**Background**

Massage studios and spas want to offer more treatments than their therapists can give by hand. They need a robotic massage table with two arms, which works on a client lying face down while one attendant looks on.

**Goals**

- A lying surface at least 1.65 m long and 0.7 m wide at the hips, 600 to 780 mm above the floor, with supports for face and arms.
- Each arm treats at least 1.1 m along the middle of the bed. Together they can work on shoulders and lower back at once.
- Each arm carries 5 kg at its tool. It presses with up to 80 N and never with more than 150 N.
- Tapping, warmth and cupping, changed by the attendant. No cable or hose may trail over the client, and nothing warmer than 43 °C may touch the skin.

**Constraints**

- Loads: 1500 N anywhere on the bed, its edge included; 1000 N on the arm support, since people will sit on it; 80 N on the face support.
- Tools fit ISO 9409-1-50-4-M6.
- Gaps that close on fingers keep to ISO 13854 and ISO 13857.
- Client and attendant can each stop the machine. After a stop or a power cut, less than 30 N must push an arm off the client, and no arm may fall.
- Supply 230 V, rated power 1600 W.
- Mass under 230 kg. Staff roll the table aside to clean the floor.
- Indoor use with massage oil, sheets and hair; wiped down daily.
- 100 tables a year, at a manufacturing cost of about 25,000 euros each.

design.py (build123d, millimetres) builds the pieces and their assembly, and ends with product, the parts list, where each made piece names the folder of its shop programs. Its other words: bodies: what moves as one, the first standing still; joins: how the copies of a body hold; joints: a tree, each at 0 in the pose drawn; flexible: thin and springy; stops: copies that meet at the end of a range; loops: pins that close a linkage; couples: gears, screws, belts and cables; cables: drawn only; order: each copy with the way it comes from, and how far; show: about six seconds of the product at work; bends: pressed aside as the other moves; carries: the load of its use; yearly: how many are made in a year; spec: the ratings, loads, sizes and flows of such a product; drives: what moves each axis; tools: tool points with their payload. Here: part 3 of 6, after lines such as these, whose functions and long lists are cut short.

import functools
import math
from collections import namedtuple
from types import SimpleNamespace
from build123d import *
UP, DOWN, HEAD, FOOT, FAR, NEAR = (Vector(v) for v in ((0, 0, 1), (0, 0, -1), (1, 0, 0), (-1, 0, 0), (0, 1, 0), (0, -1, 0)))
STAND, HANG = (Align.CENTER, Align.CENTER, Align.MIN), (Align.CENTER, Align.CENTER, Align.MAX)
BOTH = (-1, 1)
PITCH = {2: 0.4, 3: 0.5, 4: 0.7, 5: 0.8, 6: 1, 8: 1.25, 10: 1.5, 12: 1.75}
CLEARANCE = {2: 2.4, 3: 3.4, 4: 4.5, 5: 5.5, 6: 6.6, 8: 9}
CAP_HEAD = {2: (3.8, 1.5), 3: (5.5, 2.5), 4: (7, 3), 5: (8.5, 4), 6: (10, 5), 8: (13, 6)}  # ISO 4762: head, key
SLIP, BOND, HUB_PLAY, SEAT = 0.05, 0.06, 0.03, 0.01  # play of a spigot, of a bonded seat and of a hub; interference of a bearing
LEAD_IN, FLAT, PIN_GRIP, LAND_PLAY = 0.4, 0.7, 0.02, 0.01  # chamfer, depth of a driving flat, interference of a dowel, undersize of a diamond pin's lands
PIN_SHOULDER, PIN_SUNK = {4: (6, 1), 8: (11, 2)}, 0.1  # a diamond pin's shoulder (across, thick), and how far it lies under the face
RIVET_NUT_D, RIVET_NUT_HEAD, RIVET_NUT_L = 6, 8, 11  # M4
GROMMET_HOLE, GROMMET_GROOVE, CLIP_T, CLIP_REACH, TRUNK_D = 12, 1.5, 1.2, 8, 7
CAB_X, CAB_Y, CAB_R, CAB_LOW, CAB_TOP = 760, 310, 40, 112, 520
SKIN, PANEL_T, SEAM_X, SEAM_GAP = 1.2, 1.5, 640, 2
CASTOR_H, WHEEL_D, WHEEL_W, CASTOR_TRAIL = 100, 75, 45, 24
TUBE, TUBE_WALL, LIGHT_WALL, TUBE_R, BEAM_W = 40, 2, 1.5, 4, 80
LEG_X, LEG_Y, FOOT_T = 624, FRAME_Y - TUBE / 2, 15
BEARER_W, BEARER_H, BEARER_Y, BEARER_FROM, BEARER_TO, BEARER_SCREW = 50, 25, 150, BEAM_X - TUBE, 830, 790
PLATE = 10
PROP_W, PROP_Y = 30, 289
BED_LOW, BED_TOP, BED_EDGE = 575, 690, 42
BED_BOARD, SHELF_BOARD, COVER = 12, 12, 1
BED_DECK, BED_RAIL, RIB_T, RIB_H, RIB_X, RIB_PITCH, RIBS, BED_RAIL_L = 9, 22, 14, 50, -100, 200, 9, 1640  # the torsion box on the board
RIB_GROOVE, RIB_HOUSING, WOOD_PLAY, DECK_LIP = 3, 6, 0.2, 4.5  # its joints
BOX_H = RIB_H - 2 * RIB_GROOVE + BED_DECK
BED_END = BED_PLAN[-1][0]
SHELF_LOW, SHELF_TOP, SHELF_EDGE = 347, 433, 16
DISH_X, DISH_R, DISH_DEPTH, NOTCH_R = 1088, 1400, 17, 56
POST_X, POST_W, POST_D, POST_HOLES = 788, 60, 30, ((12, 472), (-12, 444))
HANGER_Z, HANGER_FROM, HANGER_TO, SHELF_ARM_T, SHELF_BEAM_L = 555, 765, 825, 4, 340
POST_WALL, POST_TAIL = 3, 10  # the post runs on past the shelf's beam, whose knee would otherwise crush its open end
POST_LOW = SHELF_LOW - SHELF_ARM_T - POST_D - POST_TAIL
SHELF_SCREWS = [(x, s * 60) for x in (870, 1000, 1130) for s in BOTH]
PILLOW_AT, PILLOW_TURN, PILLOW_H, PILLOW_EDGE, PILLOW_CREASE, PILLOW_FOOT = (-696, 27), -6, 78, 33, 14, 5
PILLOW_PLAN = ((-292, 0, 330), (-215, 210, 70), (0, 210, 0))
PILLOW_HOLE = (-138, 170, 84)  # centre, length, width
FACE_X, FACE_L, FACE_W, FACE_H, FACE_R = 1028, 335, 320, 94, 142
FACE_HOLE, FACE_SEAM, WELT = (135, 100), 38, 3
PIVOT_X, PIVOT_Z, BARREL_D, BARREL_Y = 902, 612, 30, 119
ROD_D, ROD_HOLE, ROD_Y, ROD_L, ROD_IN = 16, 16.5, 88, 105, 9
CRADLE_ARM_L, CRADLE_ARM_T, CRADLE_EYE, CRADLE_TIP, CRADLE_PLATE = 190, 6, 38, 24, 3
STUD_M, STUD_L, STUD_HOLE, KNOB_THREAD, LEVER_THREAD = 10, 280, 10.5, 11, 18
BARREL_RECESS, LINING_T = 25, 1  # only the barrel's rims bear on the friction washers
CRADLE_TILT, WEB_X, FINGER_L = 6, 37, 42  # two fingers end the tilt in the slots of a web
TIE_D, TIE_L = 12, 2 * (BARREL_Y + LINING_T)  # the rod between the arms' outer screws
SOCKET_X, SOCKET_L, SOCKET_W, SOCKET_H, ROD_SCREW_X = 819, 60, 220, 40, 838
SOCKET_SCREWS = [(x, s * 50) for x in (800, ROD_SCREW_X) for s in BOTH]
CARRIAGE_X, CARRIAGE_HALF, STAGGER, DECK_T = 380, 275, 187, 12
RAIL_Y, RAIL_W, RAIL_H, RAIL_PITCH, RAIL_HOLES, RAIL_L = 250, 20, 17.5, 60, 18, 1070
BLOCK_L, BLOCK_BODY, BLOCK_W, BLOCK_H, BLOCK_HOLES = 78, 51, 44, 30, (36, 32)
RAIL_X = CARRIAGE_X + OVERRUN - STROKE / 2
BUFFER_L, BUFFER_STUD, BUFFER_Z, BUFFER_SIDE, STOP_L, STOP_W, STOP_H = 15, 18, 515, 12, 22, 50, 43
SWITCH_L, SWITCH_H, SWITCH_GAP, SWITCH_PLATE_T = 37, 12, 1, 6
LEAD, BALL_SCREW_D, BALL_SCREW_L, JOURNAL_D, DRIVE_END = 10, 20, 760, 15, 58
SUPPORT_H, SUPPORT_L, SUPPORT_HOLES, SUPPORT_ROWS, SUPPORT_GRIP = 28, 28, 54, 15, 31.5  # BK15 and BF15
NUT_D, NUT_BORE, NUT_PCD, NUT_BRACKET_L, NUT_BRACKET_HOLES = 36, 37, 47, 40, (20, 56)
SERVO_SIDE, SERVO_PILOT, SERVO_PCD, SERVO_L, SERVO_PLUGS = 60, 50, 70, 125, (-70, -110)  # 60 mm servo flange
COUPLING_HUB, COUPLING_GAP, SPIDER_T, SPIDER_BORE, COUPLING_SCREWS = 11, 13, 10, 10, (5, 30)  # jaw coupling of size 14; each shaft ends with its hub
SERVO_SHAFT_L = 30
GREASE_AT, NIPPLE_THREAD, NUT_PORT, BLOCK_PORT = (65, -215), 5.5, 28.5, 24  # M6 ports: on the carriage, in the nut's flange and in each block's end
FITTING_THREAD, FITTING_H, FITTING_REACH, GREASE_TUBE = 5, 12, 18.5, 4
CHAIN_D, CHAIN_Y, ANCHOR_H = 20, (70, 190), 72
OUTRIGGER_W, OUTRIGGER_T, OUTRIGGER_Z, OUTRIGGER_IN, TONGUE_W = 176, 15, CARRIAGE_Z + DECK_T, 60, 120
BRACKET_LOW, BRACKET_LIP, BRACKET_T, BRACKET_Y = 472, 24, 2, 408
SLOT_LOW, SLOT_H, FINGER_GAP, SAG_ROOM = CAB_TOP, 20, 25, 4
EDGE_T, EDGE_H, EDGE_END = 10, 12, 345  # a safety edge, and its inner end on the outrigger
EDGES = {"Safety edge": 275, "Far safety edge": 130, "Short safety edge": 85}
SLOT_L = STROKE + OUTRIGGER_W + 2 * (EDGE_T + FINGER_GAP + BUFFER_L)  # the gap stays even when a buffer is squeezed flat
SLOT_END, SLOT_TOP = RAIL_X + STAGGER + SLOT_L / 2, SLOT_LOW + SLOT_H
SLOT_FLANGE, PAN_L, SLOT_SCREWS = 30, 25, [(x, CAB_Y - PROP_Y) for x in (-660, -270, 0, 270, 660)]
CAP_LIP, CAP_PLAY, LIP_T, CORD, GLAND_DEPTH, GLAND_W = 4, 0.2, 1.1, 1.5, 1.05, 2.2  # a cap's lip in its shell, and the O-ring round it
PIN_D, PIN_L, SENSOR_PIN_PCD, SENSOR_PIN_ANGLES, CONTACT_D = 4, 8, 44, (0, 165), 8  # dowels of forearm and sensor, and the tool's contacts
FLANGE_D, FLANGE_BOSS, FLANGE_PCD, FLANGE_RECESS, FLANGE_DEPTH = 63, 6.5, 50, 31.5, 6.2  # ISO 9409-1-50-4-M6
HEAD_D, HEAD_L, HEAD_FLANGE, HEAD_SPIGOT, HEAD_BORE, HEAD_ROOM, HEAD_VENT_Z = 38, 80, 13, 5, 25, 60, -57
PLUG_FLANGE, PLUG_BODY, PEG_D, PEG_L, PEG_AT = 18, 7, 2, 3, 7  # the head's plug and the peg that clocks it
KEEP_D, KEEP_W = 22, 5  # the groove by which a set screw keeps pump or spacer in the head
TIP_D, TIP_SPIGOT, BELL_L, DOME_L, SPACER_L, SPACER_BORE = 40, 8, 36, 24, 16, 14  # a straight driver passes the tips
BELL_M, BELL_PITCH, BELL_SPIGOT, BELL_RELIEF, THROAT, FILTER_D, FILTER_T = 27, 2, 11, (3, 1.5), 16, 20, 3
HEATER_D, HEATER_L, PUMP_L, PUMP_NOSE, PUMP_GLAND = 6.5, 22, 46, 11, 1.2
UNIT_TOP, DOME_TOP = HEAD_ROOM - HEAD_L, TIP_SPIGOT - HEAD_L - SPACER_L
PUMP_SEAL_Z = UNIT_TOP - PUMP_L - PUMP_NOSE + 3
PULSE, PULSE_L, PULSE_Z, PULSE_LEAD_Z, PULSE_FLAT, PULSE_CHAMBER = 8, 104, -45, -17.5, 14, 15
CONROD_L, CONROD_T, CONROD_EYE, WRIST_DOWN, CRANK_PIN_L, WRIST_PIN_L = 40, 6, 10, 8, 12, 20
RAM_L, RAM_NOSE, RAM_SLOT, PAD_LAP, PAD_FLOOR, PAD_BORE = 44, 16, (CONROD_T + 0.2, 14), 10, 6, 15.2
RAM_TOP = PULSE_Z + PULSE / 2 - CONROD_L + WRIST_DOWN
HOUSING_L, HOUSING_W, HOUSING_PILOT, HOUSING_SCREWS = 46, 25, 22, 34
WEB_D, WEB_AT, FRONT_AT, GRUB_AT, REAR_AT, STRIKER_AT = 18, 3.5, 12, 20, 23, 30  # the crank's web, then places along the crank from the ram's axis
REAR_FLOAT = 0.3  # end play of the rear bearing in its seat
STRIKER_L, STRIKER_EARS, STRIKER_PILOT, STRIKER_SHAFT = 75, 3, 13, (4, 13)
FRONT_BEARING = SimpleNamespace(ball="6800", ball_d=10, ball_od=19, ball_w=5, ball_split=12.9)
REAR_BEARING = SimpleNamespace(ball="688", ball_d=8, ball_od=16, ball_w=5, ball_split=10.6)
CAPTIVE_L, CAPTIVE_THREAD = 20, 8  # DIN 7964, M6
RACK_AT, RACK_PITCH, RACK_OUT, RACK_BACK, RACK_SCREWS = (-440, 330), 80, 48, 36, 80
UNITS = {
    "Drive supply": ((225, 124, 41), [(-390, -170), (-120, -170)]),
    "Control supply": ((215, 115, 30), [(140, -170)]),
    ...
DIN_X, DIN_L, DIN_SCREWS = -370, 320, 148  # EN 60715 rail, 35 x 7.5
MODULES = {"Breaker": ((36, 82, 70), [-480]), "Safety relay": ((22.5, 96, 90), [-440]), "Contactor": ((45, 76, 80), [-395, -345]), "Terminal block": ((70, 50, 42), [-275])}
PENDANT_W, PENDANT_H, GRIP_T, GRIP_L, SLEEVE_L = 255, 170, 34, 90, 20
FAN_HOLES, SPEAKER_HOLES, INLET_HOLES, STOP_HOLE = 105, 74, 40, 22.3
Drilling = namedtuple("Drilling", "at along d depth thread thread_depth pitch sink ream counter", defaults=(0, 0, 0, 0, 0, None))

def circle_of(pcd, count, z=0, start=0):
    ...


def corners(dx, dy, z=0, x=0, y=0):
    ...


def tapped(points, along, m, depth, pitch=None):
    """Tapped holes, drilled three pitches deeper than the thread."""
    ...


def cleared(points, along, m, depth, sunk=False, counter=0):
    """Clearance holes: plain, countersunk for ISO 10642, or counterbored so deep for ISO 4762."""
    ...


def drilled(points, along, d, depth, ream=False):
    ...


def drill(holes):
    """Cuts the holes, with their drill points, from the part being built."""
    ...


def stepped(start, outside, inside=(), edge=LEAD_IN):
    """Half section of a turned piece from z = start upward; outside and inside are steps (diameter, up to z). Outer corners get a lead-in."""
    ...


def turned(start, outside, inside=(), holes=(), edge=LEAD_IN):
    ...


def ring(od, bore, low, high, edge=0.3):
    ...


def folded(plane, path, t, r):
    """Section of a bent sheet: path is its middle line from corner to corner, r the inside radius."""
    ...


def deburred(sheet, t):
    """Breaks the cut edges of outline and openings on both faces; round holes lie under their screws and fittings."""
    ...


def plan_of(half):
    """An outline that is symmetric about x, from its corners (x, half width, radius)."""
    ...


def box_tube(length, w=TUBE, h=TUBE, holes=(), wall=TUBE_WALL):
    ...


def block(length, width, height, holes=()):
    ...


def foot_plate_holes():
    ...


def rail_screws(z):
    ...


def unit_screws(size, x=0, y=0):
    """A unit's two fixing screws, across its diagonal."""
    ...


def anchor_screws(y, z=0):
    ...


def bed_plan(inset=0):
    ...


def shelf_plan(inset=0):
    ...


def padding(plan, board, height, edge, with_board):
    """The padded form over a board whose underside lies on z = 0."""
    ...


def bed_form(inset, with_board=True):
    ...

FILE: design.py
@functools.cache
def shelf_form(inset, with_board=True):
    height = SHELF_TOP - SHELF_LOW
    with BuildPart() as form:
        add(padding(shelf_plan(inset), SHELF_BOARD, height - inset, SHELF_EDGE - inset, with_board))
        with Locations((DISH_X, 0, height - DISH_DEPTH + DISH_R)):
            Sphere(DISH_R + inset, rotation=(90, 0, 0), mode=Mode.SUBTRACT)
        fillet(form.faces().filter_by(GeomType.SPHERE)[0].edges(), 200 - inset)
    return form.part


def bed_screws(z):
    return corners(2 * BEARER_SCREW, 2 * BEARER_Y, z)


def rib_places():
    return [RIB_X + RIB_PITCH * (k - (RIBS - 1) / 2) for k in range(RIBS)]


def box_grooves(z):
    """Rails and ribs are housed and glued in these, in board and deck alike"""
    with BuildSketch(Plane.XY.offset(z)) as grooves:
        with Locations([(RIB_X, s * PROP_Y) for s in BOTH]):
            RectangleRounded(BED_RAIL_L + RIB_T, BED_RAIL + WOOD_PLAY, RIB_T / 2)
        with Locations([(x, 0) for x in rib_places()]):
            Rectangle(RIB_T + WOOD_PLAY, 2 * PROP_Y)
    return grooves.sketch


def bed_board_holes():
    return (drilled(bed_screws(BED_BOARD), DOWN, 8, BED_BOARD) + drilled([(x, s * (CAB_Y - y), BED_BOARD) for s in BOTH for x, y in SLOT_SCREWS], DOWN, 4, BED_BOARD)
            + cleared([(x, y, BED_BOARD) for x, y in SOCKET_SCREWS + [(ROD_SCREW_X, s * ROD_Y) for s in BOTH]], DOWN, 6, BED_BOARD))


def make_bed_board():
    """With rails, ribs and deck it makes a torsion box, which bridges the slots: 1500 N on the bed's edge drop a slot guard by 2 of the 3 that it clears the outrigger."""
    with BuildPart() as board:
        extrude(bed_plan(COVER), BED_BOARD)
        extrude(box_grooves(BED_BOARD), -RIB_GROOVE, mode=Mode.SUBTRACT)
        drill(bed_board_holes())
    return board.part


def bed_rail_holes():
    return drilled([(x, 0, 0) for x, _ in SLOT_SCREWS], UP, 2.3, PAN_L - BED_BOARD + RIB_GROOVE)


def bed_rail(side):
    with BuildPart() as rail:
        with Locations((RIB_X, 0, 0)):
            Box(BED_RAIL_L, BED_RAIL, RIB_H, align=STAND)
        with Locations([(x, -side * BED_RAIL / 2, 0) for x in rib_places()]):
            Box(RIB_T + WOOD_PLAY, 2 * RIB_HOUSING, RIB_H, align=STAND, mode=Mode.SUBTRACT)
        drill(bed_rail_holes())
    return rail.part


def make_near_bed_rail():
    return bed_rail(-1)


def make_far_bed_rail():
    return bed_rail(1)


def make_bed_rib():
    return block(RIB_T, 2 * (PROP_Y + RIB_HOUSING) - BED_RAIL, RIB_H)


def deck_plan(lip=DECK_LIP):
    with BuildSketch() as plan:
        with Locations((RIB_X, 0)):
            RectangleRounded(BED_RAIL_L + RIB_T + 2 * lip, 2 * PROP_Y + BED_RAIL + 2 * lip, RIB_T / 2 + lip)
    return plan.sketch


def make_bed_deck():
    """Drawn with its grooves up"""
    with BuildPart() as deck:
        extrude(deck_plan(), BED_DECK)
        extrude(box_grooves(BED_DECK), -RIB_GROOVE, mode=Mode.SUBTRACT)
    return deck.part


def bed_hollow():
    """Room in the foam for the torsion box and the cradle's socket block"""
    with BuildPart() as hollow:
        with BuildSketch(Plane.XY.offset(BED_BOARD)):
            with Locations((SOCKET_X + 15, 0)):
                RectangleRounded(SOCKET_L + 36, SOCKET_W + 6, 4)
        extrude(amount=SOCKET_H + 2, taper=2)
        extrude(Pos(0, 0, BED_BOARD) * deck_plan(DECK_LIP + 2), BOX_H, taper=2)
    return hollow.part


def make_bed_foam():
    with BuildPart() as foam:
        add(bed_form(COVER, False))
        add(bed_hollow(), mode=Mode.SUBTRACT)
    return foam.part


def bed_cover_holes():
    return drilled([(BED_END, s * ROD_Y, PIVOT_Z - BED_LOW) for s in BOTH], FOOT, ROD_D + 1, 4)


def make_bed_cover():
    """Ends flush with the board; the hem that is stapled underneath is left out"""
    with BuildPart() as cover:
        add(bed_form(0))
        add(bed_form(COVER), mode=Mode.SUBTRACT)
        drill(bed_cover_holes())
    return cover.part


def shelf_board_holes():
    return drilled(SHELF_SCREWS, UP, 2.8, SHELF_BOARD + 1)


def make_shelf_board():
    with BuildPart() as board:
        extrude(shelf_plan(COVER), SHELF_BOARD)
        drill(shelf_board_holes())
    return board.part


def make_shelf_foam():
    return shelf_form(COVER, False)


def make_shelf_cover():
    with BuildPart() as cover:
        add(shelf_form(0))
        add(shelf_form(COVER), mode=Mode.SUBTRACT)
    return cover.part


def make_pillow():
    x, length, width = PILLOW_HOLE
    with BuildPart() as pillow:
        extrude(plan_of(PILLOW_PLAN), PILLOW_H, taper=2)
        fillet(pillow.edges().group_by(Axis.Z)[-1], PILLOW_EDGE)
        front, half_width, _ = PILLOW_PLAN[-1]
        creases = pillow.edges().filter_by(lambda e: abs((half_width - abs(e.center().Y)) - (front - e.center().X)) < 0.1 and abs(e.center().Y) > half_width - PILLOW_EDGE)
        fillet(creases, PILLOW_CREASE)
        fillet(pillow.edges().group_by(Axis.Z)[0], PILLOW_FOOT)
        with BuildSketch(Plane.XY.offset(PILLOW_H)):
            with Locations((x, 0)):
                SlotOverall(length + 10, width + 10, rotation=90)
        extrude(amount=-PILLOW_H, taper=4, mode=Mode.SUBTRACT)
        fillet(pillow.faces().sort_by(Axis.Z)[-1].inner_wires()[0].edges(), 26)
    return pillow.part


def make_face_cushion():
    """Parted at its seam, the widest line, which lies on z = 0."""
    with BuildPart() as cushion:
        for height, outer, inner in ((FACE_H - FACE_SEAM, 46, 44), (-FACE_SEAM, 34, 14)):
            with BuildPart() as half:
                with BuildSketch():
                    RectangleRounded(FACE_L, FACE_W, FACE_R)
                    SlotOverall(*FACE_HOLE, mode=Mode.SUBTRACT)
                extrude(amount=height)
                end = -1 if height > 0 else 0
                fillet(half.faces().sort_by(Axis.Z)[end].outer_wire().edges(), outer)
                fillet(half.faces().sort_by(Axis.Z)[end].inner_wires()[0].edges(), inner)
        with BuildPart() as welt:
            with BuildSketch():
                RectangleRounded(FACE_L + WELT, FACE_W + WELT, FACE_R + WELT / 2)
                RectangleRounded(FACE_L - WELT, FACE_W - WELT, FACE_R - WELT / 2, mode=Mode.SUBTRACT)
            extrude(amount=WELT / 2, both=True)
            fillet([e for f in welt.faces().filter_by(Axis.Z) for e in f.outer_wire().edges()], 0.4 * WELT)
    return cushion.part


# ---------------------------------------------------------------- shelf hanger and face cradle

def make_hanger_plate():
    """Welded between the bed bearers, so that the shelf hangs on the steel frame"""
    return block(HANGER_TO - HANGER_FROM, 2 * BEARER_Y - BEARER_W, PLATE)


POST_Z = (HANGER_Z + POST_LOW) / 2


def hanger_post_holes():
    """x points down, and z away from the bed."""
    return drilled([(POST_Z - z, y, POST_D / 2) for y, z in POST_HOLES], DOWN, 8, POST_WALL + 1)


def make_hanger_post():
    return box_tube(HANGER_Z - POST_LOW, POST_W, POST_D, hanger_post_holes(), POST_WALL)


def make_shelf_beam():
    """Carries a sitter: 1000 N on the shelf's outer tip bend it to about 90 MPa next to its leg"""
    return deburred(box_tube(SHELF_BEAM_L, POST_W, POST_D), TUBE_WALL)


def make_shelf_leg():
    """As wide as the beam, so that it bears next to the beam's side walls"""
    return box_tube(POST_LOW + POST_TAIL - CASTOR_H - FOOT_T, POST_W, TUBE)


def make_shelf_foot():
    return block(TUBE, POST_W, FOOT_T, foot_plate_holes())


def shelf_arm_holes():
    return [h._replace(sink=8) for h in cleared(SHELF_SCREWS, UP, 4, SHELF_ARM_T + 1)]


def make_shelf_arm():
    with BuildPart() as arm:
        with BuildSketch():
            with Locations((SHELF_SCREWS[2][0], 0)):
                RectangleRounded(300, 150, 20)
                SlotOverall(240, 40, mode=Mode.SUBTRACT)
        extrude(amount=SHELF_ARM_T)
        drill(shelf_arm_holes())
    return arm.part


def socket_block_holes():
    z = PIVOT_Z - BED_LOW - BED_BOARD - (ROD_HOLE - ROD_D) / 2  # a screw presses each rod against the top of its hole
    return (drilled([(SOCKET_L / 2, s * ROD_Y, z) for s in BOTH], FOOT, ROD_HOLE, SOCKET_L + 1) + tapped([(ROD_SCREW_X - SOCKET_X, s * ROD_Y, 0) for s in BOTH], UP, 6, 20)
            + tapped([(x - SOCKET_X, y, 0) for x, y in SOCKET_SCREWS], UP, 6, 19))


def make_socket_block():
    return block(SOCKET_L, SOCKET_W, SOCKET_H, socket_block_holes())


def make_cradle_rod():
    return turned(0, [(ROD_D, ROD_L)], edge=1)


def make_cradle_finger():
    return turned(0, [(ROD_D, FINGER_L)], edge=1)


def cradle_barrel_holes():
    """The pivot's axis is z, and x points away from the bed."""
    return [h for e in BOTH for h in drilled([(e * BARREL_D / 2, 0, s * ROD_Y) for s in BOTH], FOOT * e, ROD_D, ROD_IN)]


def make_cradle_barrel():
    inside = [(BARREL_RECESS, 0.6 - BARREL_Y), (STUD_HOLE, BARREL_Y - 0.6), (BARREL_RECESS, BARREL_Y)]
    return turned(-BARREL_Y, [(BARREL_D, BARREL_Y)], inside, cradle_barrel_holes(), edge=0.3)


def make_cradle_arm():
    """Origin on the pivot; the upper edge is level."""
    with BuildPart() as arm:
        with BuildSketch() as side:
            r, end = CRADLE_EYE / 2, CRADLE_ARM_L + CRADLE_TIP / 2
            Polygon((0, -r), (r, -r), (end, r - CRADLE_TIP), (end, r), (0, r), align=None)
            fillet(side.vertices().group_by(Axis.X)[-1], 9)
            Circle(r)
            Circle(STUD_HOLE / 2, mode=Mode.SUBTRACT)
            with Locations((CRADLE_ARM_L, r - CRADLE_TIP / 2)):
                Circle(CLEARANCE[6] / 2, mode=Mode.SUBTRACT)
        extrude(amount=CRADLE_ARM_T)
    return arm.part


def cradle_tie_holes():
    return [h for s in BOTH for h in tapped([(0, 0, s * TIE_L / 2)], DOWN * s, 6, 12)]


def make_cradle_tie():
    return turned(-TIE_L / 2, [(TIE_D, TIE_L / 2)], holes=cradle_tie_holes())


def make_cradle_web():
    """Origin at the pivot's height"""
    tilt, top = math.radians(CRADLE_TILT), CRADLE_EYE / 2
    reach = (ROD_D / 2 + (WEB_X + CRADLE_ARM_T) * math.sin(tilt)) / math.cos(tilt)
    with BuildPart() as web:
        with BuildSketch():
            with Locations((0, top)):
                RectangleRounded(2 * (BARREL_Y + LINING_T), CRADLE_EYE - 1.5, 2, align=(Align.CENTER, Align.MAX))
            with GridLocations(2 * ROD_Y, 1, 2, 1):
                SlotOverall(2 * reach, ROD_D + 2, rotation=90, mode=Mode.SUBTRACT)
        extrude(amount=CRADLE_ARM_T)
    return web.part


def make_cradle_plate():
    with BuildPart() as plate:
        with BuildSketch():
            RectangleRounded(220, 2 * BARREL_Y + 22, 45)
            SlotOverall(FACE_HOLE[0] + 20, FACE_HOLE[1] + 20, mode=Mode.SUBTRACT)
        extrude(amount=CRADLE_PLATE)
    return plate.part


# ---------------------------------------------------------------- heads

def rack_screws(y=0):
    return [Vector(s * RACK_SCREWS / 2, y, RACK_BACK - 12) for s in BOTH]


def make_head_rack():
    t = BRACKET_T
    with BuildPart() as rack:
        extrude(folded(Plane.YZ, [(t / 2, RACK_BACK), (t / 2, t / 2), (RACK_OUT + 38, t / 2)], t, t), 1.5 * RACK_PITCH, both=True)
        fillet(rack.edges().filter_by(Axis.Z).group_by(Axis.Y)[-1], 15)
        with Locations((0, RACK_OUT)):
            with GridLocations(RACK_PITCH, 1, 3, 1):
                Hole(TIP_D / 2 + 1)
                with PolarLocations(FLANGE_PCD / 2, 4, 45):  # room for the heads' screws
                    Hole(6)
        with Locations((-1.5 * RACK_PITCH, RACK_OUT)):  # the pulse head's motor is lifted through here
            Box(RACK_PITCH, HOUSING_W + 2, 3 * t, mode=Mode.SUBTRACT)
        drill(cleared(rack_screws(), FAR, 4, t))
    return rack.part


def head_mount_holes():
    relief = CAPTIVE_THREAD + 0.5
    return (cleared(circle_of(FLANGE_PCD, 4, 0, 45), DOWN, 6, relief) + tapped(circle_of(FLANGE_PCD, 4, -relief, 45), DOWN, 6, HEAD_FLANGE - relief + 2)
            + drilled([(0, FLANGE_PCD / 2, 0)], DOWN, 6 - PIN_GRIP, 9, ream=True) + drilled([(0, PEG_AT, HEAD_SPIGOT)], DOWN, PEG_D, PEG_L + 1, ream=True)
            + drilled([(0, 0, HEAD_SPIGOT)], DOWN, CONTACT_D, HEAD_SPIGOT - UNIT_TOP, ream=True))


def head_vent(bore):
    return drilled([(0, HEAD_D / 2, HEAD_VENT_Z)], NEAR, 2, (HEAD_D - bore) / 2 + 1)


def head_blank(length):
    """Its face z = 0, its spigot and its dowel fit ISO 9409-1-50-4-M6. A peg clocks the plug in its spigot to that dowel, so each pin meets its own contact on the tool.
    Waisted screws are wound through a short thread, which keeps them captive, and then lie free in reliefs that take their whole thread."""
    return stepped(-length, [(HEAD_D, -HEAD_FLANGE), (FLANGE_D, 0), (FLANGE_RECESS - SLIP, HEAD_SPIGOT)])


def head_body_holes():
    mouth = [(0, 0, -HEAD_L)]
    return (head_mount_holes() + drilled(mouth, UP, HEAD_BORE, HEAD_ROOM + 1, ream=True) + tapped(mouth, UP, BELL_M, BELL_SPIGOT + 1.5 * BELL_PITCH, BELL_PITCH)
            + head_vent(HEAD_BORE) + tapped([(0, -HEAD_D / 2, HEAD_VENT_Z)], FAR, 4, (HEAD_D - KEEP_D) / 2 + 1))


def make_head_body():
    with BuildPart() as body:
        revolve(head_blank(HEAD_L))
        drill(head_body_holes())
    return body.part


def bell_blank():
    top, roof = BELL_SPIGOT - HEAD_L, -HEAD_L - 4
    return turned(-HEAD_L - BELL_L, [(TIP_D - 1, -HEAD_L), (BELL_M, top)], [(TIP_D - 8, roof), (FILTER_D, roof + FILTER_T), (THROAT, top)], edge=1)


def make_cupping_bell():
    """Unscrews by hand, to be washed after each client; the filter in its roof is then pushed out through the throat."""
    width, depth = BELL_RELIEF
    with BuildPart() as bell:
        add(bell_blank())
        add(ring(BELL_M + 1, BELL_M - 2 * depth, -HEAD_L, width - HEAD_L, edge=0), mode=Mode.SUBTRACT)
    return bell.part


def keep_groove():
    return ring(HEAD_D, KEEP_D, HEAD_VENT_Z - KEEP_W / 2, HEAD_VENT_Z + KEEP_W / 2, edge=0)


def spacer_blank():
    top = HEAD_VENT_Z + KEEP_W + 2
    return turned(-HEAD_L - SPACER_L, [(TIP_D - 1, -HEAD_L), (HEAD_BORE - 2 * SLIP, top)], [(HEAD_BORE, DOME_TOP + 1), (SPACER_BORE, top)])


def make_heat_spacer():
    """The thermal break between dome and head, of about 30 K/W: the dome is warm in two to three minutes, and the force sensor stays cool."""
    with BuildPart() as spacer:
        add(spacer_blank())
        add(keep_groove(), mode=Mode.SUBTRACT)
    return spacer.part


def heat_dome_holes():
    return drilled([(0, 0, DOME_TOP)], DOWN, HEATER_D, HEATER_L + 1)


def make_heat_dome():
    with BuildPart() as dome:
        with Locations((0, 0, DOME_TOP - TIP_SPIGOT)):
            Cylinder(TIP_D / 2 - 0.5, DOME_L, align=HANG)
            fillet(dome.edges().sort_by(Axis.Z)[0], 14)
            Cylinder((HEAD_BORE - BOND) / 2, TIP_SPIGOT, align=STAND)
        chamfer(dome.edges().sort_by(Axis.Z)[-1], LEAD_IN)
        drill(heat_dome_holes())
    return dome.part


PULSE_AXIS = Plane((0, 0, PULSE_Z), x_dir=UP, z_dir=FOOT)  # the frame of crank, housing and motor


def housing_screws(z):
    return circle_of(HOUSING_SCREWS, 2, z)

def pulse_body_holes():
    mouth, guide = [(0, 0, -PULSE_L)], PULSE_L + RAM_TOP + 2
    return (head_mount_holes() + drilled(mouth, UP, PULSE_CHAMBER, PULSE_L + PULSE_Z) + drilled(mouth, UP, HEAD_BORE, guide, ream=True) + head_vent(PULSE_CHAMBER)
            + drilled([(-PULSE_FLAT, 0, PULSE_Z)], HEAD, HOUSING_PILOT, PULSE_FLAT + WEB_AT + 1, ream=True)
            + tapped([PULSE_AXIS.from_local_coords(p) for p in housing_screws(PULSE_FLAT)], HEAD, 4, 8.5) + drilled([(-HEAD_D / 2, 0, PULSE_LEAD_Z)], HEAD, 3.5, HEAD_D / 2 - 2))


def make_pulse_body():
    with BuildPart() as body:
        revolve(head_blank(PULSE_L))
        with BuildSketch(PULSE_AXIS.offset(PULSE_FLAT)):
            Rectangle(HOUSING_L + 1, HEAD_D)
        extrude(amount=HEAD_D, mode=Mode.SUBTRACT)
        drill(pulse_body_holes())
    return body.part


def crank_housing_holes():
    """The last lets a key in to the crank's set screw, and the upper screw then closes it."""
    through = STRIKER_AT - FRONT_AT + 1
    return (drilled([(0, 0, FRONT_AT)], UP, STRIKER_PILOT, through) + cleared(housing_screws(FRONT_AT), UP, 4, through)
            + cleared([(HOUSING_L / 2, 0, GRUB_AT)], FOOT, 3, HOUSING_SCREWS / 2))


def make_crank_housing():
    """Its two bearings take the blows, so that the gearbox gives torque alone."""
    with BuildPart() as housing:
        with BuildSketch(Plane.XY.offset(PULSE_FLAT)):
            SlotOverall(HOUSING_L, HOUSING_W)
        extrude(amount=STRIKER_AT - PULSE_FLAT)
        with Locations((0, 0, FRONT_AT)):
            Cylinder((HOUSING_PILOT - SLIP) / 2, PULSE_FLAT - FRONT_AT, align=STAND)
            for b, at in ((FRONT_BEARING, FRONT_AT), (REAR_BEARING, REAR_AT + REAR_FLOAT)):
                Cylinder(b.ball_od / 2 + SEAT, at + b.ball_w - FRONT_AT, align=STAND, mode=Mode.SUBTRACT)
        chamfer(housing.edges().group_by(Axis.Z)[0], LEAD_IN)
        drill(crank_housing_holes())
    return housing.part


def pulse_crank_holes():
    d, length = STRIKER_SHAFT
    return (drilled([(PULSE / 2, 0, WEB_AT)], UP, PIN_D - PIN_GRIP, 6.5, ream=True) + drilled([(0, 0, REAR_AT + REAR_BEARING.ball_w)], DOWN, d, length, ream=True)
            + [h._replace(depth=6) for h in tapped([(FRONT_BEARING.ball_d / 2, 0, GRUB_AT)], FOOT, 3, 4.5)])


def crank_blank():
    f, r = FRONT_BEARING, REAR_BEARING
    seat, land, end = f.ball_d + SEAT / 2, f.ball_d - 0.2, FRONT_AT + f.ball_w + 1
    with BuildPart() as blank:
        revolve(stepped(WEB_AT, [(WEB_D, FRONT_AT - 0.5), (f.ball_d + 2.4, FRONT_AT), (seat, end), (land, REAR_AT), (r.ball_d + SEAT / 2, REAR_AT + r.ball_w)], edge=0.3))
        with BuildSketch(Plane.XZ):  # a taper leads the front bearing on
            Polygon((land / 2, end), (seat - land / 2, end - 2), (seat - land / 2, end), align=None)
        revolve(mode=Mode.SUBTRACT)
    return blank.part


def make_pulse_crank():
    with BuildPart() as crank:
        add(crank_blank())
        drill(pulse_crank_holes())
    return crank.part


def pulse_rod_holes():
    return drilled([(x, 0, CONROD_T) for x in (0, -CONROD_L)], DOWN, PIN_D + HUB_PLAY, CONROD_T + 2, ream=True)


def make_pulse_rod():
    """Runs greased on two hardened pins; the ram's slot keeps it on the crank's."""
    with BuildPart() as rod:
        with BuildSketch():
            Rectangle(CONROD_L, CONROD_T, align=(Align.MAX, Align.CENTER))
            with Locations((0, 0), (-CONROD_L, 0)):
                Circle(CONROD_EYE / 2)
        extrude(amount=CONROD_T)
        fillet(rod.edges().filter_by(Axis.Z).filter_by(lambda e: abs(e.center().Y) > 1), 3)
        drill(pulse_rod_holes())
    return rod.part


def pulse_ram_holes():
    return drilled([(HEAD_BORE / 2, 0, RAM_TOP - WRIST_DOWN)], FOOT, PIN_D - HUB_PLAY, HEAD_BORE + 1, ream=True)


def ram_blank():
    return turned(RAM_TOP - RAM_L, [(RAM_NOSE, RAM_TOP - RAM_L + PAD_LAP), (HEAD_BORE - 0.15, RAM_TOP)], edge=0.6)


def make_pulse_ram():
    """Guided in the head's bore."""
    width, depth = RAM_SLOT
    with BuildPart() as ram:
        add(ram_blank())
        with Locations((0, 0, RAM_TOP)):
            Box(width, HEAD_D, depth, align=HANG, mode=Mode.SUBTRACT)
        drill(pulse_ram_holes())
    return ram.part


def make_pulse_pad():
    """Stretched over the ram's nose, and no wider than the ram, so that nothing is pinched behind it."""
    with BuildPart() as pad:
        with Locations((0, 0, RAM_TOP - RAM_L + PAD_LAP)):
            Cone(HEAD_BORE / 2 - 0.8, HEAD_BORE / 2 - 0.3, PAD_LAP + PAD_FLOOR, align=HANG)
            fillet(pad.edges().sort_by(Axis.Z)[0], 7)
            Cylinder(PAD_BORE / 2, PAD_LAP, align=HANG, mode=Mode.SUBTRACT)
    return pad.part


# ---------------------------------------------------------------- standard parts

def shank(m, length, top=0):
    tip = min(0.12 * m, 0.6)
    return [(0, -length), (m / 2 - tip, -length), (m / 2, tip - length), (m / 2, top)]


def keyed(section, key, depth):
    with BuildPart() as screw:
        with BuildSketch(Plane.XZ):
            Polygon(*section, align=None)
        revolve()
        with BuildSketch(Plane.XY.offset(section[-1][1])):
            RegularPolygon(key / 2, 6, major_radius=False)
        extrude(amount=-depth, mode=Mode.SUBTRACT)
    return screw.part


def cap_screw(m, length):
    head, key = CAP_HEAD[m]
    return keyed(shank(m, length) + [(head / 2, 0), (head / 2, 0.9 * m), (0.45 * head, m), (0, m)], key, 0.55 * m)


def sunk_screw(m, length):
    return keyed(shank(m, length, -0.62 * m) + [(1.12 * m, 0), (0, 0)], (m + 1) / 2, 0.44 * m)


def button_screw(m, length):
    head, key = {3: (5.7, 2), 4: (7.6, 2.5), 6: (10.5, 4)}[m]
    return keyed(shank(m, length) + [(head / 2, 0), (head / 2, 0.08 * m), (0.41 * head, 0.34 * m), (0.24 * head, 0.55 * m), (0, 0.55 * m)], key, 0.33 * m)


def make_set_screw(m=4, length=8):
    return keyed(shank(m, length) + [(0, 0)], m / 2, 0.375 * length)


def make_wood_screw():
    return keyed([(0, -16), (2, -11.2), (2, -2), (4, 0), (0, 0)], 3, 1.8)


def make_pan_screw():
    return keyed([(0, -PAN_L), (0.35, -PAN_L), (1.75, 2.8 - PAN_L), (1.75, 0), (3.3, 0), (3.3, 1.7), (2.25, 2.9), (0, 2.9)], 2.5, 1.8)


def dowel(d, length):
    return turned(0, [(d, length)], edge=d / 10)


def diamond_pin(d, shank):
    """Above its m6 shank and its shoulder only two g6 lands bear, toward +y and -y: it stops a turn about its round mate and forgives their distance along x"""
    wide, thick = PIN_SHOULDER[d]
    root = shank + thick
    with BuildPart() as pin:
        revolve(stepped(0, [(d, shank), (wide, root), (0.75 * d, root + d / 10), (d - LAND_PLAY, root + d)], edge=d / 10))
        with BuildSketch(Plane.XY.offset(root)):
            Circle(d)
            Polygon((0.4 * d, 0), (0, 0.65 * d), (-0.4 * d, 0), (0, -0.65 * d), align=None, mode=Mode.SUBTRACT)
        extrude(amount=d, mode=Mode.SUBTRACT)
    return pin.part


def hex_nut(across, bore, height):
    with BuildPart() as nut:
        with BuildSketch():
            RegularPolygon(across / 2, 6, major_radius=False, rotation=30)
            Circle(bore / 2, mode=Mode.SUBTRACT)
        extrude(amount=height)
    return nut.part


def standoff(length, stud):
    with BuildPart() as post:
        with BuildSketch():
            RegularPolygon(2.75, 6, major_radius=False, rotation=30)
        extrude(amount=length)
        Cylinder(1.5, stud, align=HANG)
        with Locations((0, 0, length)):
            Hole(1.5, 6)
    return post.part


def make_tee_nut():
    return turned(-10.7, [(7.7, 0), (19, 1.3)], [(6, 1.3)], edge=0)


def make_rivet_nut():
    """Drawn without the fold that setting raises behind the wall"""
    r, head, low = RIVET_NUT_D / 2, RIVET_NUT_HEAD / 2, -RIVET_NUT_L
    with BuildPart() as nut:
        with BuildSketch(Plane.XZ):
            Polygon((2, low), (r, low), (r, r - head), (head, 0), (2.35, 0), (2.35, low / 2), (2, low / 2), align=None)
        revolve()
    return nut.part


def make_earth_stud(flange=5.5):
    return turned(0, [(flange, 1), (3.54, 2), (4, 10)], edge=0)


def make_captive_screw():
    waist = CAPTIVE_THREAD - CAPTIVE_L
    return keyed(shank(6, CAPTIVE_L, waist) + [(2.25, waist + 0.75), (2.25, 0), (5, 0), (5, 5.4), (4.5, 6), (0, 6)], 5, 3.3)


def make_grommet(groove=GROMMET_GROOVE):
    """The quick-fit kind: a cone leads its smaller lip through the hole."""
    with BuildPart() as grommet:
        Cylinder(GROMMET_HOLE / 2 + 2, 2, align=HANG)
        fillet(grommet.edges(), 0.8)
        Cylinder(GROMMET_HOLE / 2, groove, align=STAND)
        with Locations((0, 0, groove)):
            Cone(GROMMET_HOLE / 2 + 1, GROMMET_HOLE / 2 - 0.3, 3, align=STAND)
        Hole(4)
        fillet(grommet.edges().filter_by(GeomType.CIRCLE).filter_by(lambda e: abs(e.radius - 4) < 0.01), 0.4)
    return grommet.part


def p_clip(d):
    """Closed by its screw; the cable runs along y."""
    with BuildPart() as clip:
        with BuildSketch(Plane.XZ):
            Rectangle(d / 2 + CLIP_REACH + 5, 2 * CLIP_T, align=Align.MIN)
            with Locations((0, d / 2 + CLIP_T)):
                Circle(d / 2 + CLIP_T)
                Circle(d / 2, mode=Mode.SUBTRACT)
        extrude(amount=5, both=True)
        drill(cleared([(d / 2 + CLIP_REACH, 0, 0)], UP, 4, 2 * CLIP_T))
    return clip.part


def make_grease_nipple():
    """DIN 71412 C; its head points along x."""
    with BuildPart() as nipple:
        with BuildSketch():
            RegularPolygon(4.5, 6, major_radius=False, rotation=30)
        extrude(amount=12.5)
        revolve(stepped(-NIPPLE_THREAD, [(6, 0)], [(2.5, 0)]))
        with Locations(Plane((0, 0, 8), z_dir=HEAD)):
            add(turned(0, [(4.9, 7.5), (6.5, 12)], edge=1.4))
    return nipple.part


def make_grease_elbow():
    """Its tube leaves along x."""
    with BuildPart() as elbow:
        with BuildSketch():
            RegularPolygon(4, 6, major_radius=False)
        extrude(amount=4)
        revolve(stepped(-FITTING_THREAD, [(6, 0), (7.5, FITTING_H)]))
        with Locations(Plane((0, 0, FITTING_H), z_dir=HEAD)):
            add(turned(-4.5, [(9, FITTING_REACH - 2.2), (7, FITTING_REACH)]))
        drill(drilled([(0, 0, -FITTING_THREAD)], UP, 2.8, FITTING_THREAD + FITTING_H) + drilled([(FITTING_REACH, 0, FITTING_H)], FOOT, 2.5, FITTING_REACH))
    return elbow.part


def make_knob():
    with BuildPart() as knob:
        revolve(stepped(0, [(26, 2), (38, 15)], edge=0))
        fillet(knob.edges().sort_by(Axis.Z)[-1], 5)
        Cylinder(STUD_M / 2, KNOB_THREAD + 1.5, align=STAND, mode=Mode.SUBTRACT)
        with Locations((0, 0, 15)):
            Hole(6, 0.8)
    return knob.part


def make_clamp_lever():
    with BuildPart() as lever:
        for x, z, width, height in ((0, 25, 7.7, 6.2), (92, 50, 8, 4)):
            with BuildSketch(Plane((x, 0, z), x_dir=FAR, z_dir=HEAD)):
                Ellipse(width, height)
        loft()
        revolve(stepped(0, [(18.5, 6.5), (25, 36)], edge=1))
        Cylinder(STUD_M / 2, LEVER_THREAD, align=STAND, mode=Mode.SUBTRACT)
    return lever.part


# ---------------------------------------------------------------- bought units of the table

AXLE = Vector(CASTOR_TRAIL, 0, WHEEL_D / 2 - CASTOR_H)


def make_castor_head():
    return turned(-19, [(18, -16.2), (12, -7), (44, 0), (12, 15)], edge=0.5)


def make_castor_fork():
    with BuildPart() as fork:
        with BuildSketch(Plane.XZ) as cheek:
            Polygon((-22, -12), (-18, -30), (AXLE.X - 8, AXLE.Z - 12), (AXLE.X + 14, AXLE.Z - 12), (26, -12), align=None)
            fillet(cheek.vertices().group_by(Axis.Y)[0], 8)
        extrude(amount=WHEEL_W / 2 + 4.5, both=True)
        with Locations((0, 0, -16)):
            Box(120, WHEEL_W + 3, 80, align=HANG, mode=Mode.SUBTRACT)
            Cylinder(22, 8.7, align=STAND)
            Cylinder(6.1, 20, mode=Mode.SUBTRACT)
        with BuildSketch(Plane.XZ):  # brake pedal
            Polygon((-16, -15), (-23, -15), (-29, -33), (-44, -38), (-44, -43), (-24, -38), align=None)
        extrude(amount=12, both=True)
        with Locations(AXLE):
            Cylinder(4, WHEEL_W + 4, rotation=(90, 0, 0))
            with Locations([(0, s * (WHEEL_W / 2 + 6), 0) for s in BOTH]):
                Cylinder(7, 4, rotation=(90, 0, 0))
    return fork.part


def make_castor_wheel():
    with BuildPart() as wheel:
        Cylinder(WHEEL_D / 2, WHEEL_W)
        fillet(wheel.edges().filter_by(GeomType.CIRCLE), 6)
        with Locations([(0, 0, s * WHEEL_W / 2) for s in BOTH]):
            Cylinder(WHEEL_D / 2 - 11, 8, mode=Mode.SUBTRACT)
        revolve(stepped(-WHEEL_W / 2 - 0.5, [(WHEEL_D - 19, WHEEL_W / 2 + 0.5)], [(WHEEL_D - 25, WHEEL_W / 2 + 0.5)], edge=1))  # the rim of the hub
        Cylinder(10, WHEEL_W + 2.6)
        Hole(4.05)
    return wheel.part


def rail_section(play=0):
    with BuildSketch(Plane.YZ) as section:
        Rectangle(RAIL_W + 2 * play, RAIL_H + play, align=(Align.CENTER, Align.MIN))
        with Locations([(s * (RAIL_W / 2 + 1), 11) for s in BOTH]):  # ball tracks
            Circle(3.7 - play, mode=Mode.SUBTRACT)
    return section.sketch


def make_rail():
    with BuildPart() as rail:
        extrude(rail_section(), RAIL_L / 2, both=True)
        drill(cleared(rail_screws(RAIL_H), DOWN, 5, RAIL_H, counter=8.5))
    return rail.part


def rail_block_holes():
    return tapped(corners(*BLOCK_HOLES, BLOCK_H), DOWN, 5, 6.5) + tapped([(BLOCK_L / 2, 0, BLOCK_PORT)], FOOT, 6, NIPPLE_THREAD + 2)


def make_rail_block():
    with BuildPart() as runner:
        with Locations((0, 0, 4.6)):
            Box(BLOCK_BODY, BLOCK_W, BLOCK_H - 4.6, align=STAND)
            Box(BLOCK_L, BLOCK_W - 1, BLOCK_H - 5.6, align=STAND)
        extrude(rail_section(0.05), BLOCK_L, both=True, mode=Mode.SUBTRACT)
        drill(rail_block_holes())
    return runner.part


def flatted(shaft, d, low, high):
    """A shaft with a flat for the coupling's set screw."""
    with BuildPart() as piece:
        add(shaft)
        with Locations((0, d / 2 - FLAT, low)):
            Box(d, 1, high - low, align=(Align.CENTER, Align.MIN, Align.MIN), mode=Mode.SUBTRACT)
    return piece.part


def make_ball_screw():
    return flatted(turned(-DRIVE_END, [(12, -40), (JOURNAL_D, 0), (BALL_SCREW_D, BALL_SCREW_L), (JOURNAL_D, BALL_SCREW_L + 13)]), 12, -DRIVE_END, -44)


def ball_nut_port():
    return tapped([(-NUT_PORT, 0, 5)], HEAD, 6, FITTING_THREAD + 2)


def make_ball_nut():
    with BuildPart() as nut:
        revolve(stepped(-40, [(NUT_D, 0), (58, 10)], [(BALL_SCREW_D + 0.1, 10)]))
        Box(2 * NUT_PORT, 44, 100, mode=Mode.INTERSECT)
        drill(cleared(circle_of(NUT_PCD, 4, 10, 45), DOWN, 6, 10) + ball_nut_port())
    return nut.part


def support_screws(rows, y=SUPPORT_GRIP - SUPPORT_H):
    return [Vector(s * SUPPORT_HOLES / 2, y, (k - (rows - 1) / 2) * SUPPORT_ROWS) for s in BOTH for k in range(rows)]


def support_housing(length, rows, seat):
    with BuildPart() as housing:
        with Locations((0, -SUPPORT_H, 0)):
            Box(70, 38, length, align=(Align.CENTER, Align.MIN, Align.CENTER))
            Box(40, 48, length, align=(Align.CENTER, Align.MIN, Align.CENTER))
        Hole(11.05)
        Cylinder(16, seat, mode=Mode.SUBTRACT)
        drill(cleared(support_screws(rows, 38 - SUPPORT_H), NEAR, 6, 38, counter=38 - SUPPORT_GRIP))
    return housing.part


def make_fixed_support():
    return support_housing(SUPPORT_L - 1, 2, 18.2)


def make_floating_support():
    return support_housing(20, 1, 20)


def make_fixed_support_bearing():
    return turned(-SUPPORT_L / 2, [(22, -9), (31.8, 9), (22, SUPPORT_L / 2)], [(JOURNAL_D, SUPPORT_L / 2)])


def make_floating_support_bearing():
    low = (SUPPORT_ROWS - SUPPORT_L) / 2
    return ring(31.9, JOURNAL_D, low, low + 9)


def coupling_holes():
    return [Drilling(Vector(0, 15, z), NEAR, 4, 10, 4, 10, PITCH[4]) for z in COUPLING_SCREWS]


def make_coupling():
    length = 2 * COUPLING_HUB + COUPLING_GAP
    bores = [(14.02, (length - SPIDER_T) / 2), (SPIDER_BORE, (length + SPIDER_T) / 2), (12.02, length)]
    return turned(0, [(30, COUPLING_HUB), (27, length - COUPLING_HUB), (30, length)], bores, coupling_holes())


def make_servo():
    with BuildPart() as servo:
        with BuildSketch():
            RectangleRounded(SERVO_SIDE, SERVO_SIDE, 4)
        extrude(amount=-SERVO_L)
        with Locations(circle_of(SERVO_PCD + 8, 4, -7, 45)):
            Cylinder(10, SERVO_L, align=HANG, mode=Mode.SUBTRACT)
        Cylinder(SERVO_PILOT / 2, 3, align=STAND)
        with Locations([(0, -SERVO_SIDE / 2, z) for z in SERVO_PLUGS]):  # power and encoder plugs
            Box(20, 24, 20)
        Cylinder(7.05, 100, mode=Mode.SUBTRACT)
        with Locations((0, 0, -30)):
            Cylinder(12.2, 20.2, mode=Mode.SUBTRACT)
        drill(cleared(circle_of(SERVO_PCD, 4, 0, 45), DOWN, 5, 7))
    return servo.part


def make_servo_shaft():
    return flatted(turned(-49, [(14, -40), (24, -20), (14, SERVO_SHAFT_L)]), 14, 10, SERVO_SHAFT_L)


def make_buffer():
    return turned(-BUFFER_STUD, [(6, 0), (20, BUFFER_L)], edge=0.6)


def make_proximity_switch():
    return turned(-SWITCH_L, [(8, 0)])


def safety_edge(name):
    """Its back lies on x = 0"""
    with BuildPart() as edge:
        Box(EDGE_T, EDGES[name], EDGE_H, align=(Align.MIN, Align.CENTER, Align.CENTER))
        fillet(edge.edges().filter_by(Axis.Y).group_by(Axis.X)[-1], 5)
    return edge.part


def make_slot_brush():
    """Keeps sheets, hair and oil out of a slot; its bristles are drawn as one blade, parted where the outrigger stands"""
    with BuildPart() as brush:
        with Locations((0, 0, SLOT_TOP + 1)):
            Box(SLOT_L, 3, 12, align=STAND)
            Box(SLOT_L, 1, SLOT_H - 0.5, align=HANG)
        with Locations((CARRIAGE_X - RAIL_X, 0, OUTRIGGER_Z + OUTRIGGER_T)):
            Box(OUTRIGGER_W + 2 * EDGE_T, 3, SLOT_H, align=HANG, mode=Mode.SUBTRACT)
    return brush.part


def anchor_holes():
    return tapped(anchor_screws(0), UP, 4, 10)


def make_chain_anchor():
    return block(50, 32, ANCHOR_H, anchor_holes())


def make_arm_connector():
    """Panel socket with its angled plug."""
    with BuildPart() as connector:
        revolve(stepped(-22, [(22, -4), (28, 0), (20, OUTRIGGER_T + 6)], edge=1))
        with Locations((0, 0, -12)):
            Cylinder(7.5, 42, align=STAND, rotation=(-90, 0, 0))
    return connector.part


def unit_holes(name):
    return tapped(unit_screws(UNITS[name][0]), UP, 4, 5.5)


def cased_unit(name):
    """A vented case with a step of terminals along its +y side."""
    length, width, height = UNITS[name][0]
    with BuildPart() as unit:
        Box(length, width, height, align=STAND)
        fillet(unit.edges().filter_by(Axis.Z), 3)
        with Locations((0, width / 2, height)):
            Box(length - 30, 32, 20, mode=Mode.SUBTRACT)
        with Locations((0, -8, height)):
            with GridLocations(14, 1, int(length / 18), 1):
                Box(5, width / 2, 2, mode=Mode.SUBTRACT)
        drill(unit_holes(name))
    return unit.part


def make_din_rail():
    with BuildPart() as rail:
        with BuildSketch(Plane.YZ):
            half = [(13.5, 0), (13.5, 6.5), (17.5, 6.5), (17.5, 7.5), (12.5, 7.5), (12.5, 1)]
            Polygon(*half, *[(-y, z) for y, z in half[::-1]], align=None)
        extrude(amount=DIN_L / 2, both=True)
        drill(cleared([(s * DIN_SCREWS, 0, 1) for s in BOTH], DOWN, 4, 1))
    return rail.part


def din_module(name):
    width, length, height = MODULES[name][0]
    with BuildPart() as module:
        with Locations((0, 0, 4)):
            Box(width, length, height - 18, align=STAND)
            Box(width, length - 36, height - 4, align=STAND)
        Box(width, 32, 7.5, align=STAND, mode=Mode.SUBTRACT)
        with Locations((0, 0, 7)):  # its foot clips round the rail
            Box(width, 35, 1, mode=Mode.SUBTRACT)
    return module.part


def make_earth_tag():
    with BuildPart() as tag:
        with BuildSketch():
            SlotCenterPoint((8, 0), (0, 0), 9)
            Circle(2.15, mode=Mode.SUBTRACT)
        extrude(amount=1)
    return tag.part


def make_mains_inlet():
    with BuildPart() as inlet:
        with BuildSketch():
            RectangleRounded(31, 51.5, 2)
            SlotOverall(50, 12)
        extrude(amount=3)
        with BuildSketch():
            RectangleRounded(27, 47, 2)
        extrude(amount=-28)
        with Locations((0, -13.5, 3)):
            Box(23, 16, 30, mode=Mode.SUBTRACT)
        with Locations((0, 15, 3)):
            Box(19, 12, 8)
        drill(cleared([(s * INLET_HOLES / 2, 0, 3) for s in BOTH], DOWN, 3, 3))
    return inlet.part


def make_inlet_boot():
    with BuildPart() as boot:
        with BuildSketch(Plane.XY.offset(-SKIN)):
            RectangleRounded(30, 50, 3.5)
        extrude(amount=-39)
        with BuildSketch():  # smaller than the inlet, over which it is stretched
            RectangleRounded(25.4, 44.6, 2)
        extrude(amount=-38.5, mode=Mode.SUBTRACT)
        with BuildSketch():
            SlotOverall(22, 8)
        extrude(amount=-45, mode=Mode.SUBTRACT)
    return boot.part


def corner_threads(pitch, depth=8):
    return tapped(corners(pitch, pitch), UP, 4, depth)


def make_fan():
    with BuildPart() as fan:
        with BuildSketch():
            RectangleRounded(120, 120, 6)
            Circle(57.8, mode=Mode.SUBTRACT)
            Circle(21)
        extrude(amount=25)
        with PolarLocations(39, 4):
            Box(42, 5, 3, align=STAND)
        with Locations((0, 0, 14)):
            with PolarLocations(36, 7):
                Box(36, 1.5, 24, rotation=(50, 0, 0))
        drill(corner_threads(FAN_HOLES, 13))
    return fan.part


def make_speaker():
    with BuildPart() as speaker:
        with BuildSketch():
            RectangleRounded(88, 88, 8)
        extrude(amount=12)
        with Locations((0, 0, 12)):
            Cone(40, 24, 14, align=STAND)
            Cylinder(28, 30, align=STAND)
        Cone(38, 12, 18, align=STAND, mode=Mode.SUBTRACT)
        drill(corner_threads(SPEAKER_HOLES))
    return speaker.part


def hand_unit(length, height, lead_side):
    """A case that stands on z = 0, with its lead's sleeve at one end."""
    with BuildPart() as unit:
        Box(length, GRIP_T, height, align=STAND)
        fillet(unit.edges(), 5)
        with BuildSketch(Plane((lead_side * length / 2, 0, GRIP_T / 2), z_dir=HEAD * lead_side)):
            Circle(6)
        extrude(amount=SLEEVE_L, taper=6)
    return unit.part


def mushroom():
    return turned(0, [(20, 8), (30, 20)], edge=2)


def make_touch_panel():
    """The attendant's pendant, with a stop button and a release button on its upper edge"""
    with BuildPart() as screen:
        add(hand_unit(PENDANT_W, PENDANT_H, 1))
        with Locations((0, GRIP_T / 2, PENDANT_H / 2)):
            Box(218, 2, 137, mode=Mode.SUBTRACT)
        with Locations((PENDANT_W / 2 - 30, 0, PENDANT_H)):
            add(mushroom())
        with Locations((30 - PENDANT_W / 2, 0, PENDANT_H)):
            Cylinder(8, 3, align=STAND)
    return screen.part


def make_hand_stop():
    """The client holds it: a stop button under the thumb and a release button on its side"""
    with BuildPart() as grip:
        add(hand_unit(GRIP_L, GRIP_T, -1))
        with Locations(Plane((GRIP_L / 2, 0, GRIP_T / 2), z_dir=HEAD)):
            add(mushroom())
        with Locations((GRIP_L / 4, 0, GRIP_T)):
            Cylinder(8, 3, align=STAND)
    return grip.part


def make_release_button():
    return turned(-47, [(21, -13), (22, 0), (29.5, 11), (23, 13)])


def make_stop_button():
    with BuildPart() as button:
        revolve(stepped(-47, [(21, -13), (22, 0), (29.5, 11), (20, 20), (40, 39)], edge=0))
        fillet(button.edges().sort_by(Axis.Z)[-1], 7)
    return button.part


def make_camera_socket():
    with BuildPart() as socket:
        revolve(stepped(-26, [(22, 0), (28, 4)]))
        with Locations((0, 0, 4)):
            Box(12.5, 5.2, 20, mode=Mode.SUBTRACT)
    return socket.part


def make_hand_socket():
    with BuildPart() as socket:
        revolve(stepped(-26, [(22, 0), (28, 4), (16, 12)]))
        drill(drilled(circle_of(6, 4, 12), DOWN, 1.2, 8))
    return socket.part


def make_head_plug():
    """Four sprung pins, which the tool's contacts press in by 1, and a peg under the flange."""
    with BuildPart() as plug:
        revolve(stepped(-PLUG_BODY, [(CONTACT_D - BOND, 0), (PLUG_FLANGE, 0.8)], edge=0.3))
        with Locations((0, PEG_AT)):
            Cylinder((PEG_D - SLIP) / 2, PEG_L, align=HANG)
        with Locations(circle_of(CONTACT_D / 2, 4)):
            Cylinder(0.5, FLANGE_DEPTH - HEAD_SPIGOT + 1.2, align=STAND)
    return plug.part


def make_heater():
    return turned(DOME_TOP - HEATER_L, [(HEATER_D - SLIP, DOME_TOP)])


def make_striker():
    """The pulse head's gearmotor."""
    with BuildPart() as motor:
        revolve(stepped(STRIKER_AT - 1.5, [(STRIKER_PILOT - 0.2, STRIKER_AT), (HOUSING_W - 0.2, STRIKER_AT + 30), (HOUSING_W - 0.6, STRIKER_AT + STRIKER_L)]))
        with BuildSketch(Plane.XY.offset(STRIKER_AT)):
            SlotOverall(HOUSING_L, HOUSING_W)
        extrude(amount=STRIKER_EARS)
        revolve(stepped(0, [(STRIKER_SHAFT[0] + SLIP, STRIKER_AT + 8), (16.2, STRIKER_AT + 14.2)], edge=0), mode=Mode.SUBTRACT)
        drill(cleared(housing_screws(STRIKER_AT), UP, 4, STRIKER_EARS))
    return motor.part


def make_striker_shaft():
    d, length = STRIKER_SHAFT
    return flatted(turned(STRIKER_AT - length, [(d - PIN_GRIP, STRIKER_AT + 8.1), (16, STRIKER_AT + 14.1)], edge=0.3), d, STRIKER_AT - length, STRIKER_AT - 4)


def make_vacuum_pump():
    """Its nose seals in the bell's throat, behind the filter; it blows into the groove at the head's vent."""
    d, low = HEAD_BORE - 2 * SLIP, UNIT_TOP - PUMP_L
    with BuildPart() as pump:
        revolve(stepped(low - PUMP_NOSE, [(THROAT - 0.3, low), (d, UNIT_TOP)]))
        add([keep_groove(), ring(HEAD_D, THROAT - 2 * PUMP_GLAND, PUMP_SEAL_Z - GLAND_W / 2, PUMP_SEAL_Z + GLAND_W / 2, edge=0)], mode=Mode.SUBTRACT)
        drill(drilled([(0, 0, low - PUMP_NOSE)], UP, 2, HEAD_VENT_Z - low + PUMP_NOSE + 2) + drilled([(0, d / 2, HEAD_VENT_Z)], NEAR, 1.5, d / 2))
    return pump.part


def make_pump_seal():
    with BuildPart() as seal:
        Torus((THROAT - PUMP_GLAND) / 2, CORD / 2)
    return seal.part


def make_cup_filter():
    return turned(-HEAD_L - 4, [(FILTER_D + 0.08, FILTER_T - HEAD_L - 4)], edge=0.3)


# ---------------------------------------------------------------- layout: each copy's place and body, the joins, and the order of assembly

PLACES, BODIES, JOINS, ORDER, JOINTS, COUPLES, DRIVES, TOOLS, CABLES, STOPS, BENDS, LOOPS = {}, {"frame": []}, [], [], [], [], [], [], [], [], [], []


def frame_at(origin, z=UP, x=None):
    return Plane(origin, x_dir=x, z_dir=z).location


def point(place, *at):
    return (place * Pos(*at)).position


def way(place, *along):
    return point(place, *along) - place.position


def put(piece, place, body="frame"):
    PLACES.setdefault(piece, []).append(place)
    name = f"{piece}-{len(PLACES[piece])}"
    BODIES.setdefault(body, []).append(name)
    return name


def join(how, first, *others):
    JOINS.extend([first, other, how] for other in others)


def pin_pair(kinds, place, mouths, out, body):
    """A round dowel and a diamond pin, whose lands stand square to the line between the two; kinds gives how deep each goes in."""
    return [put(kind, place * frame_at(mouth - out * depth, out, mouths[1] - mouths[0]), body) for (kind, depth), mouth in zip(kinds.items(), mouths)]
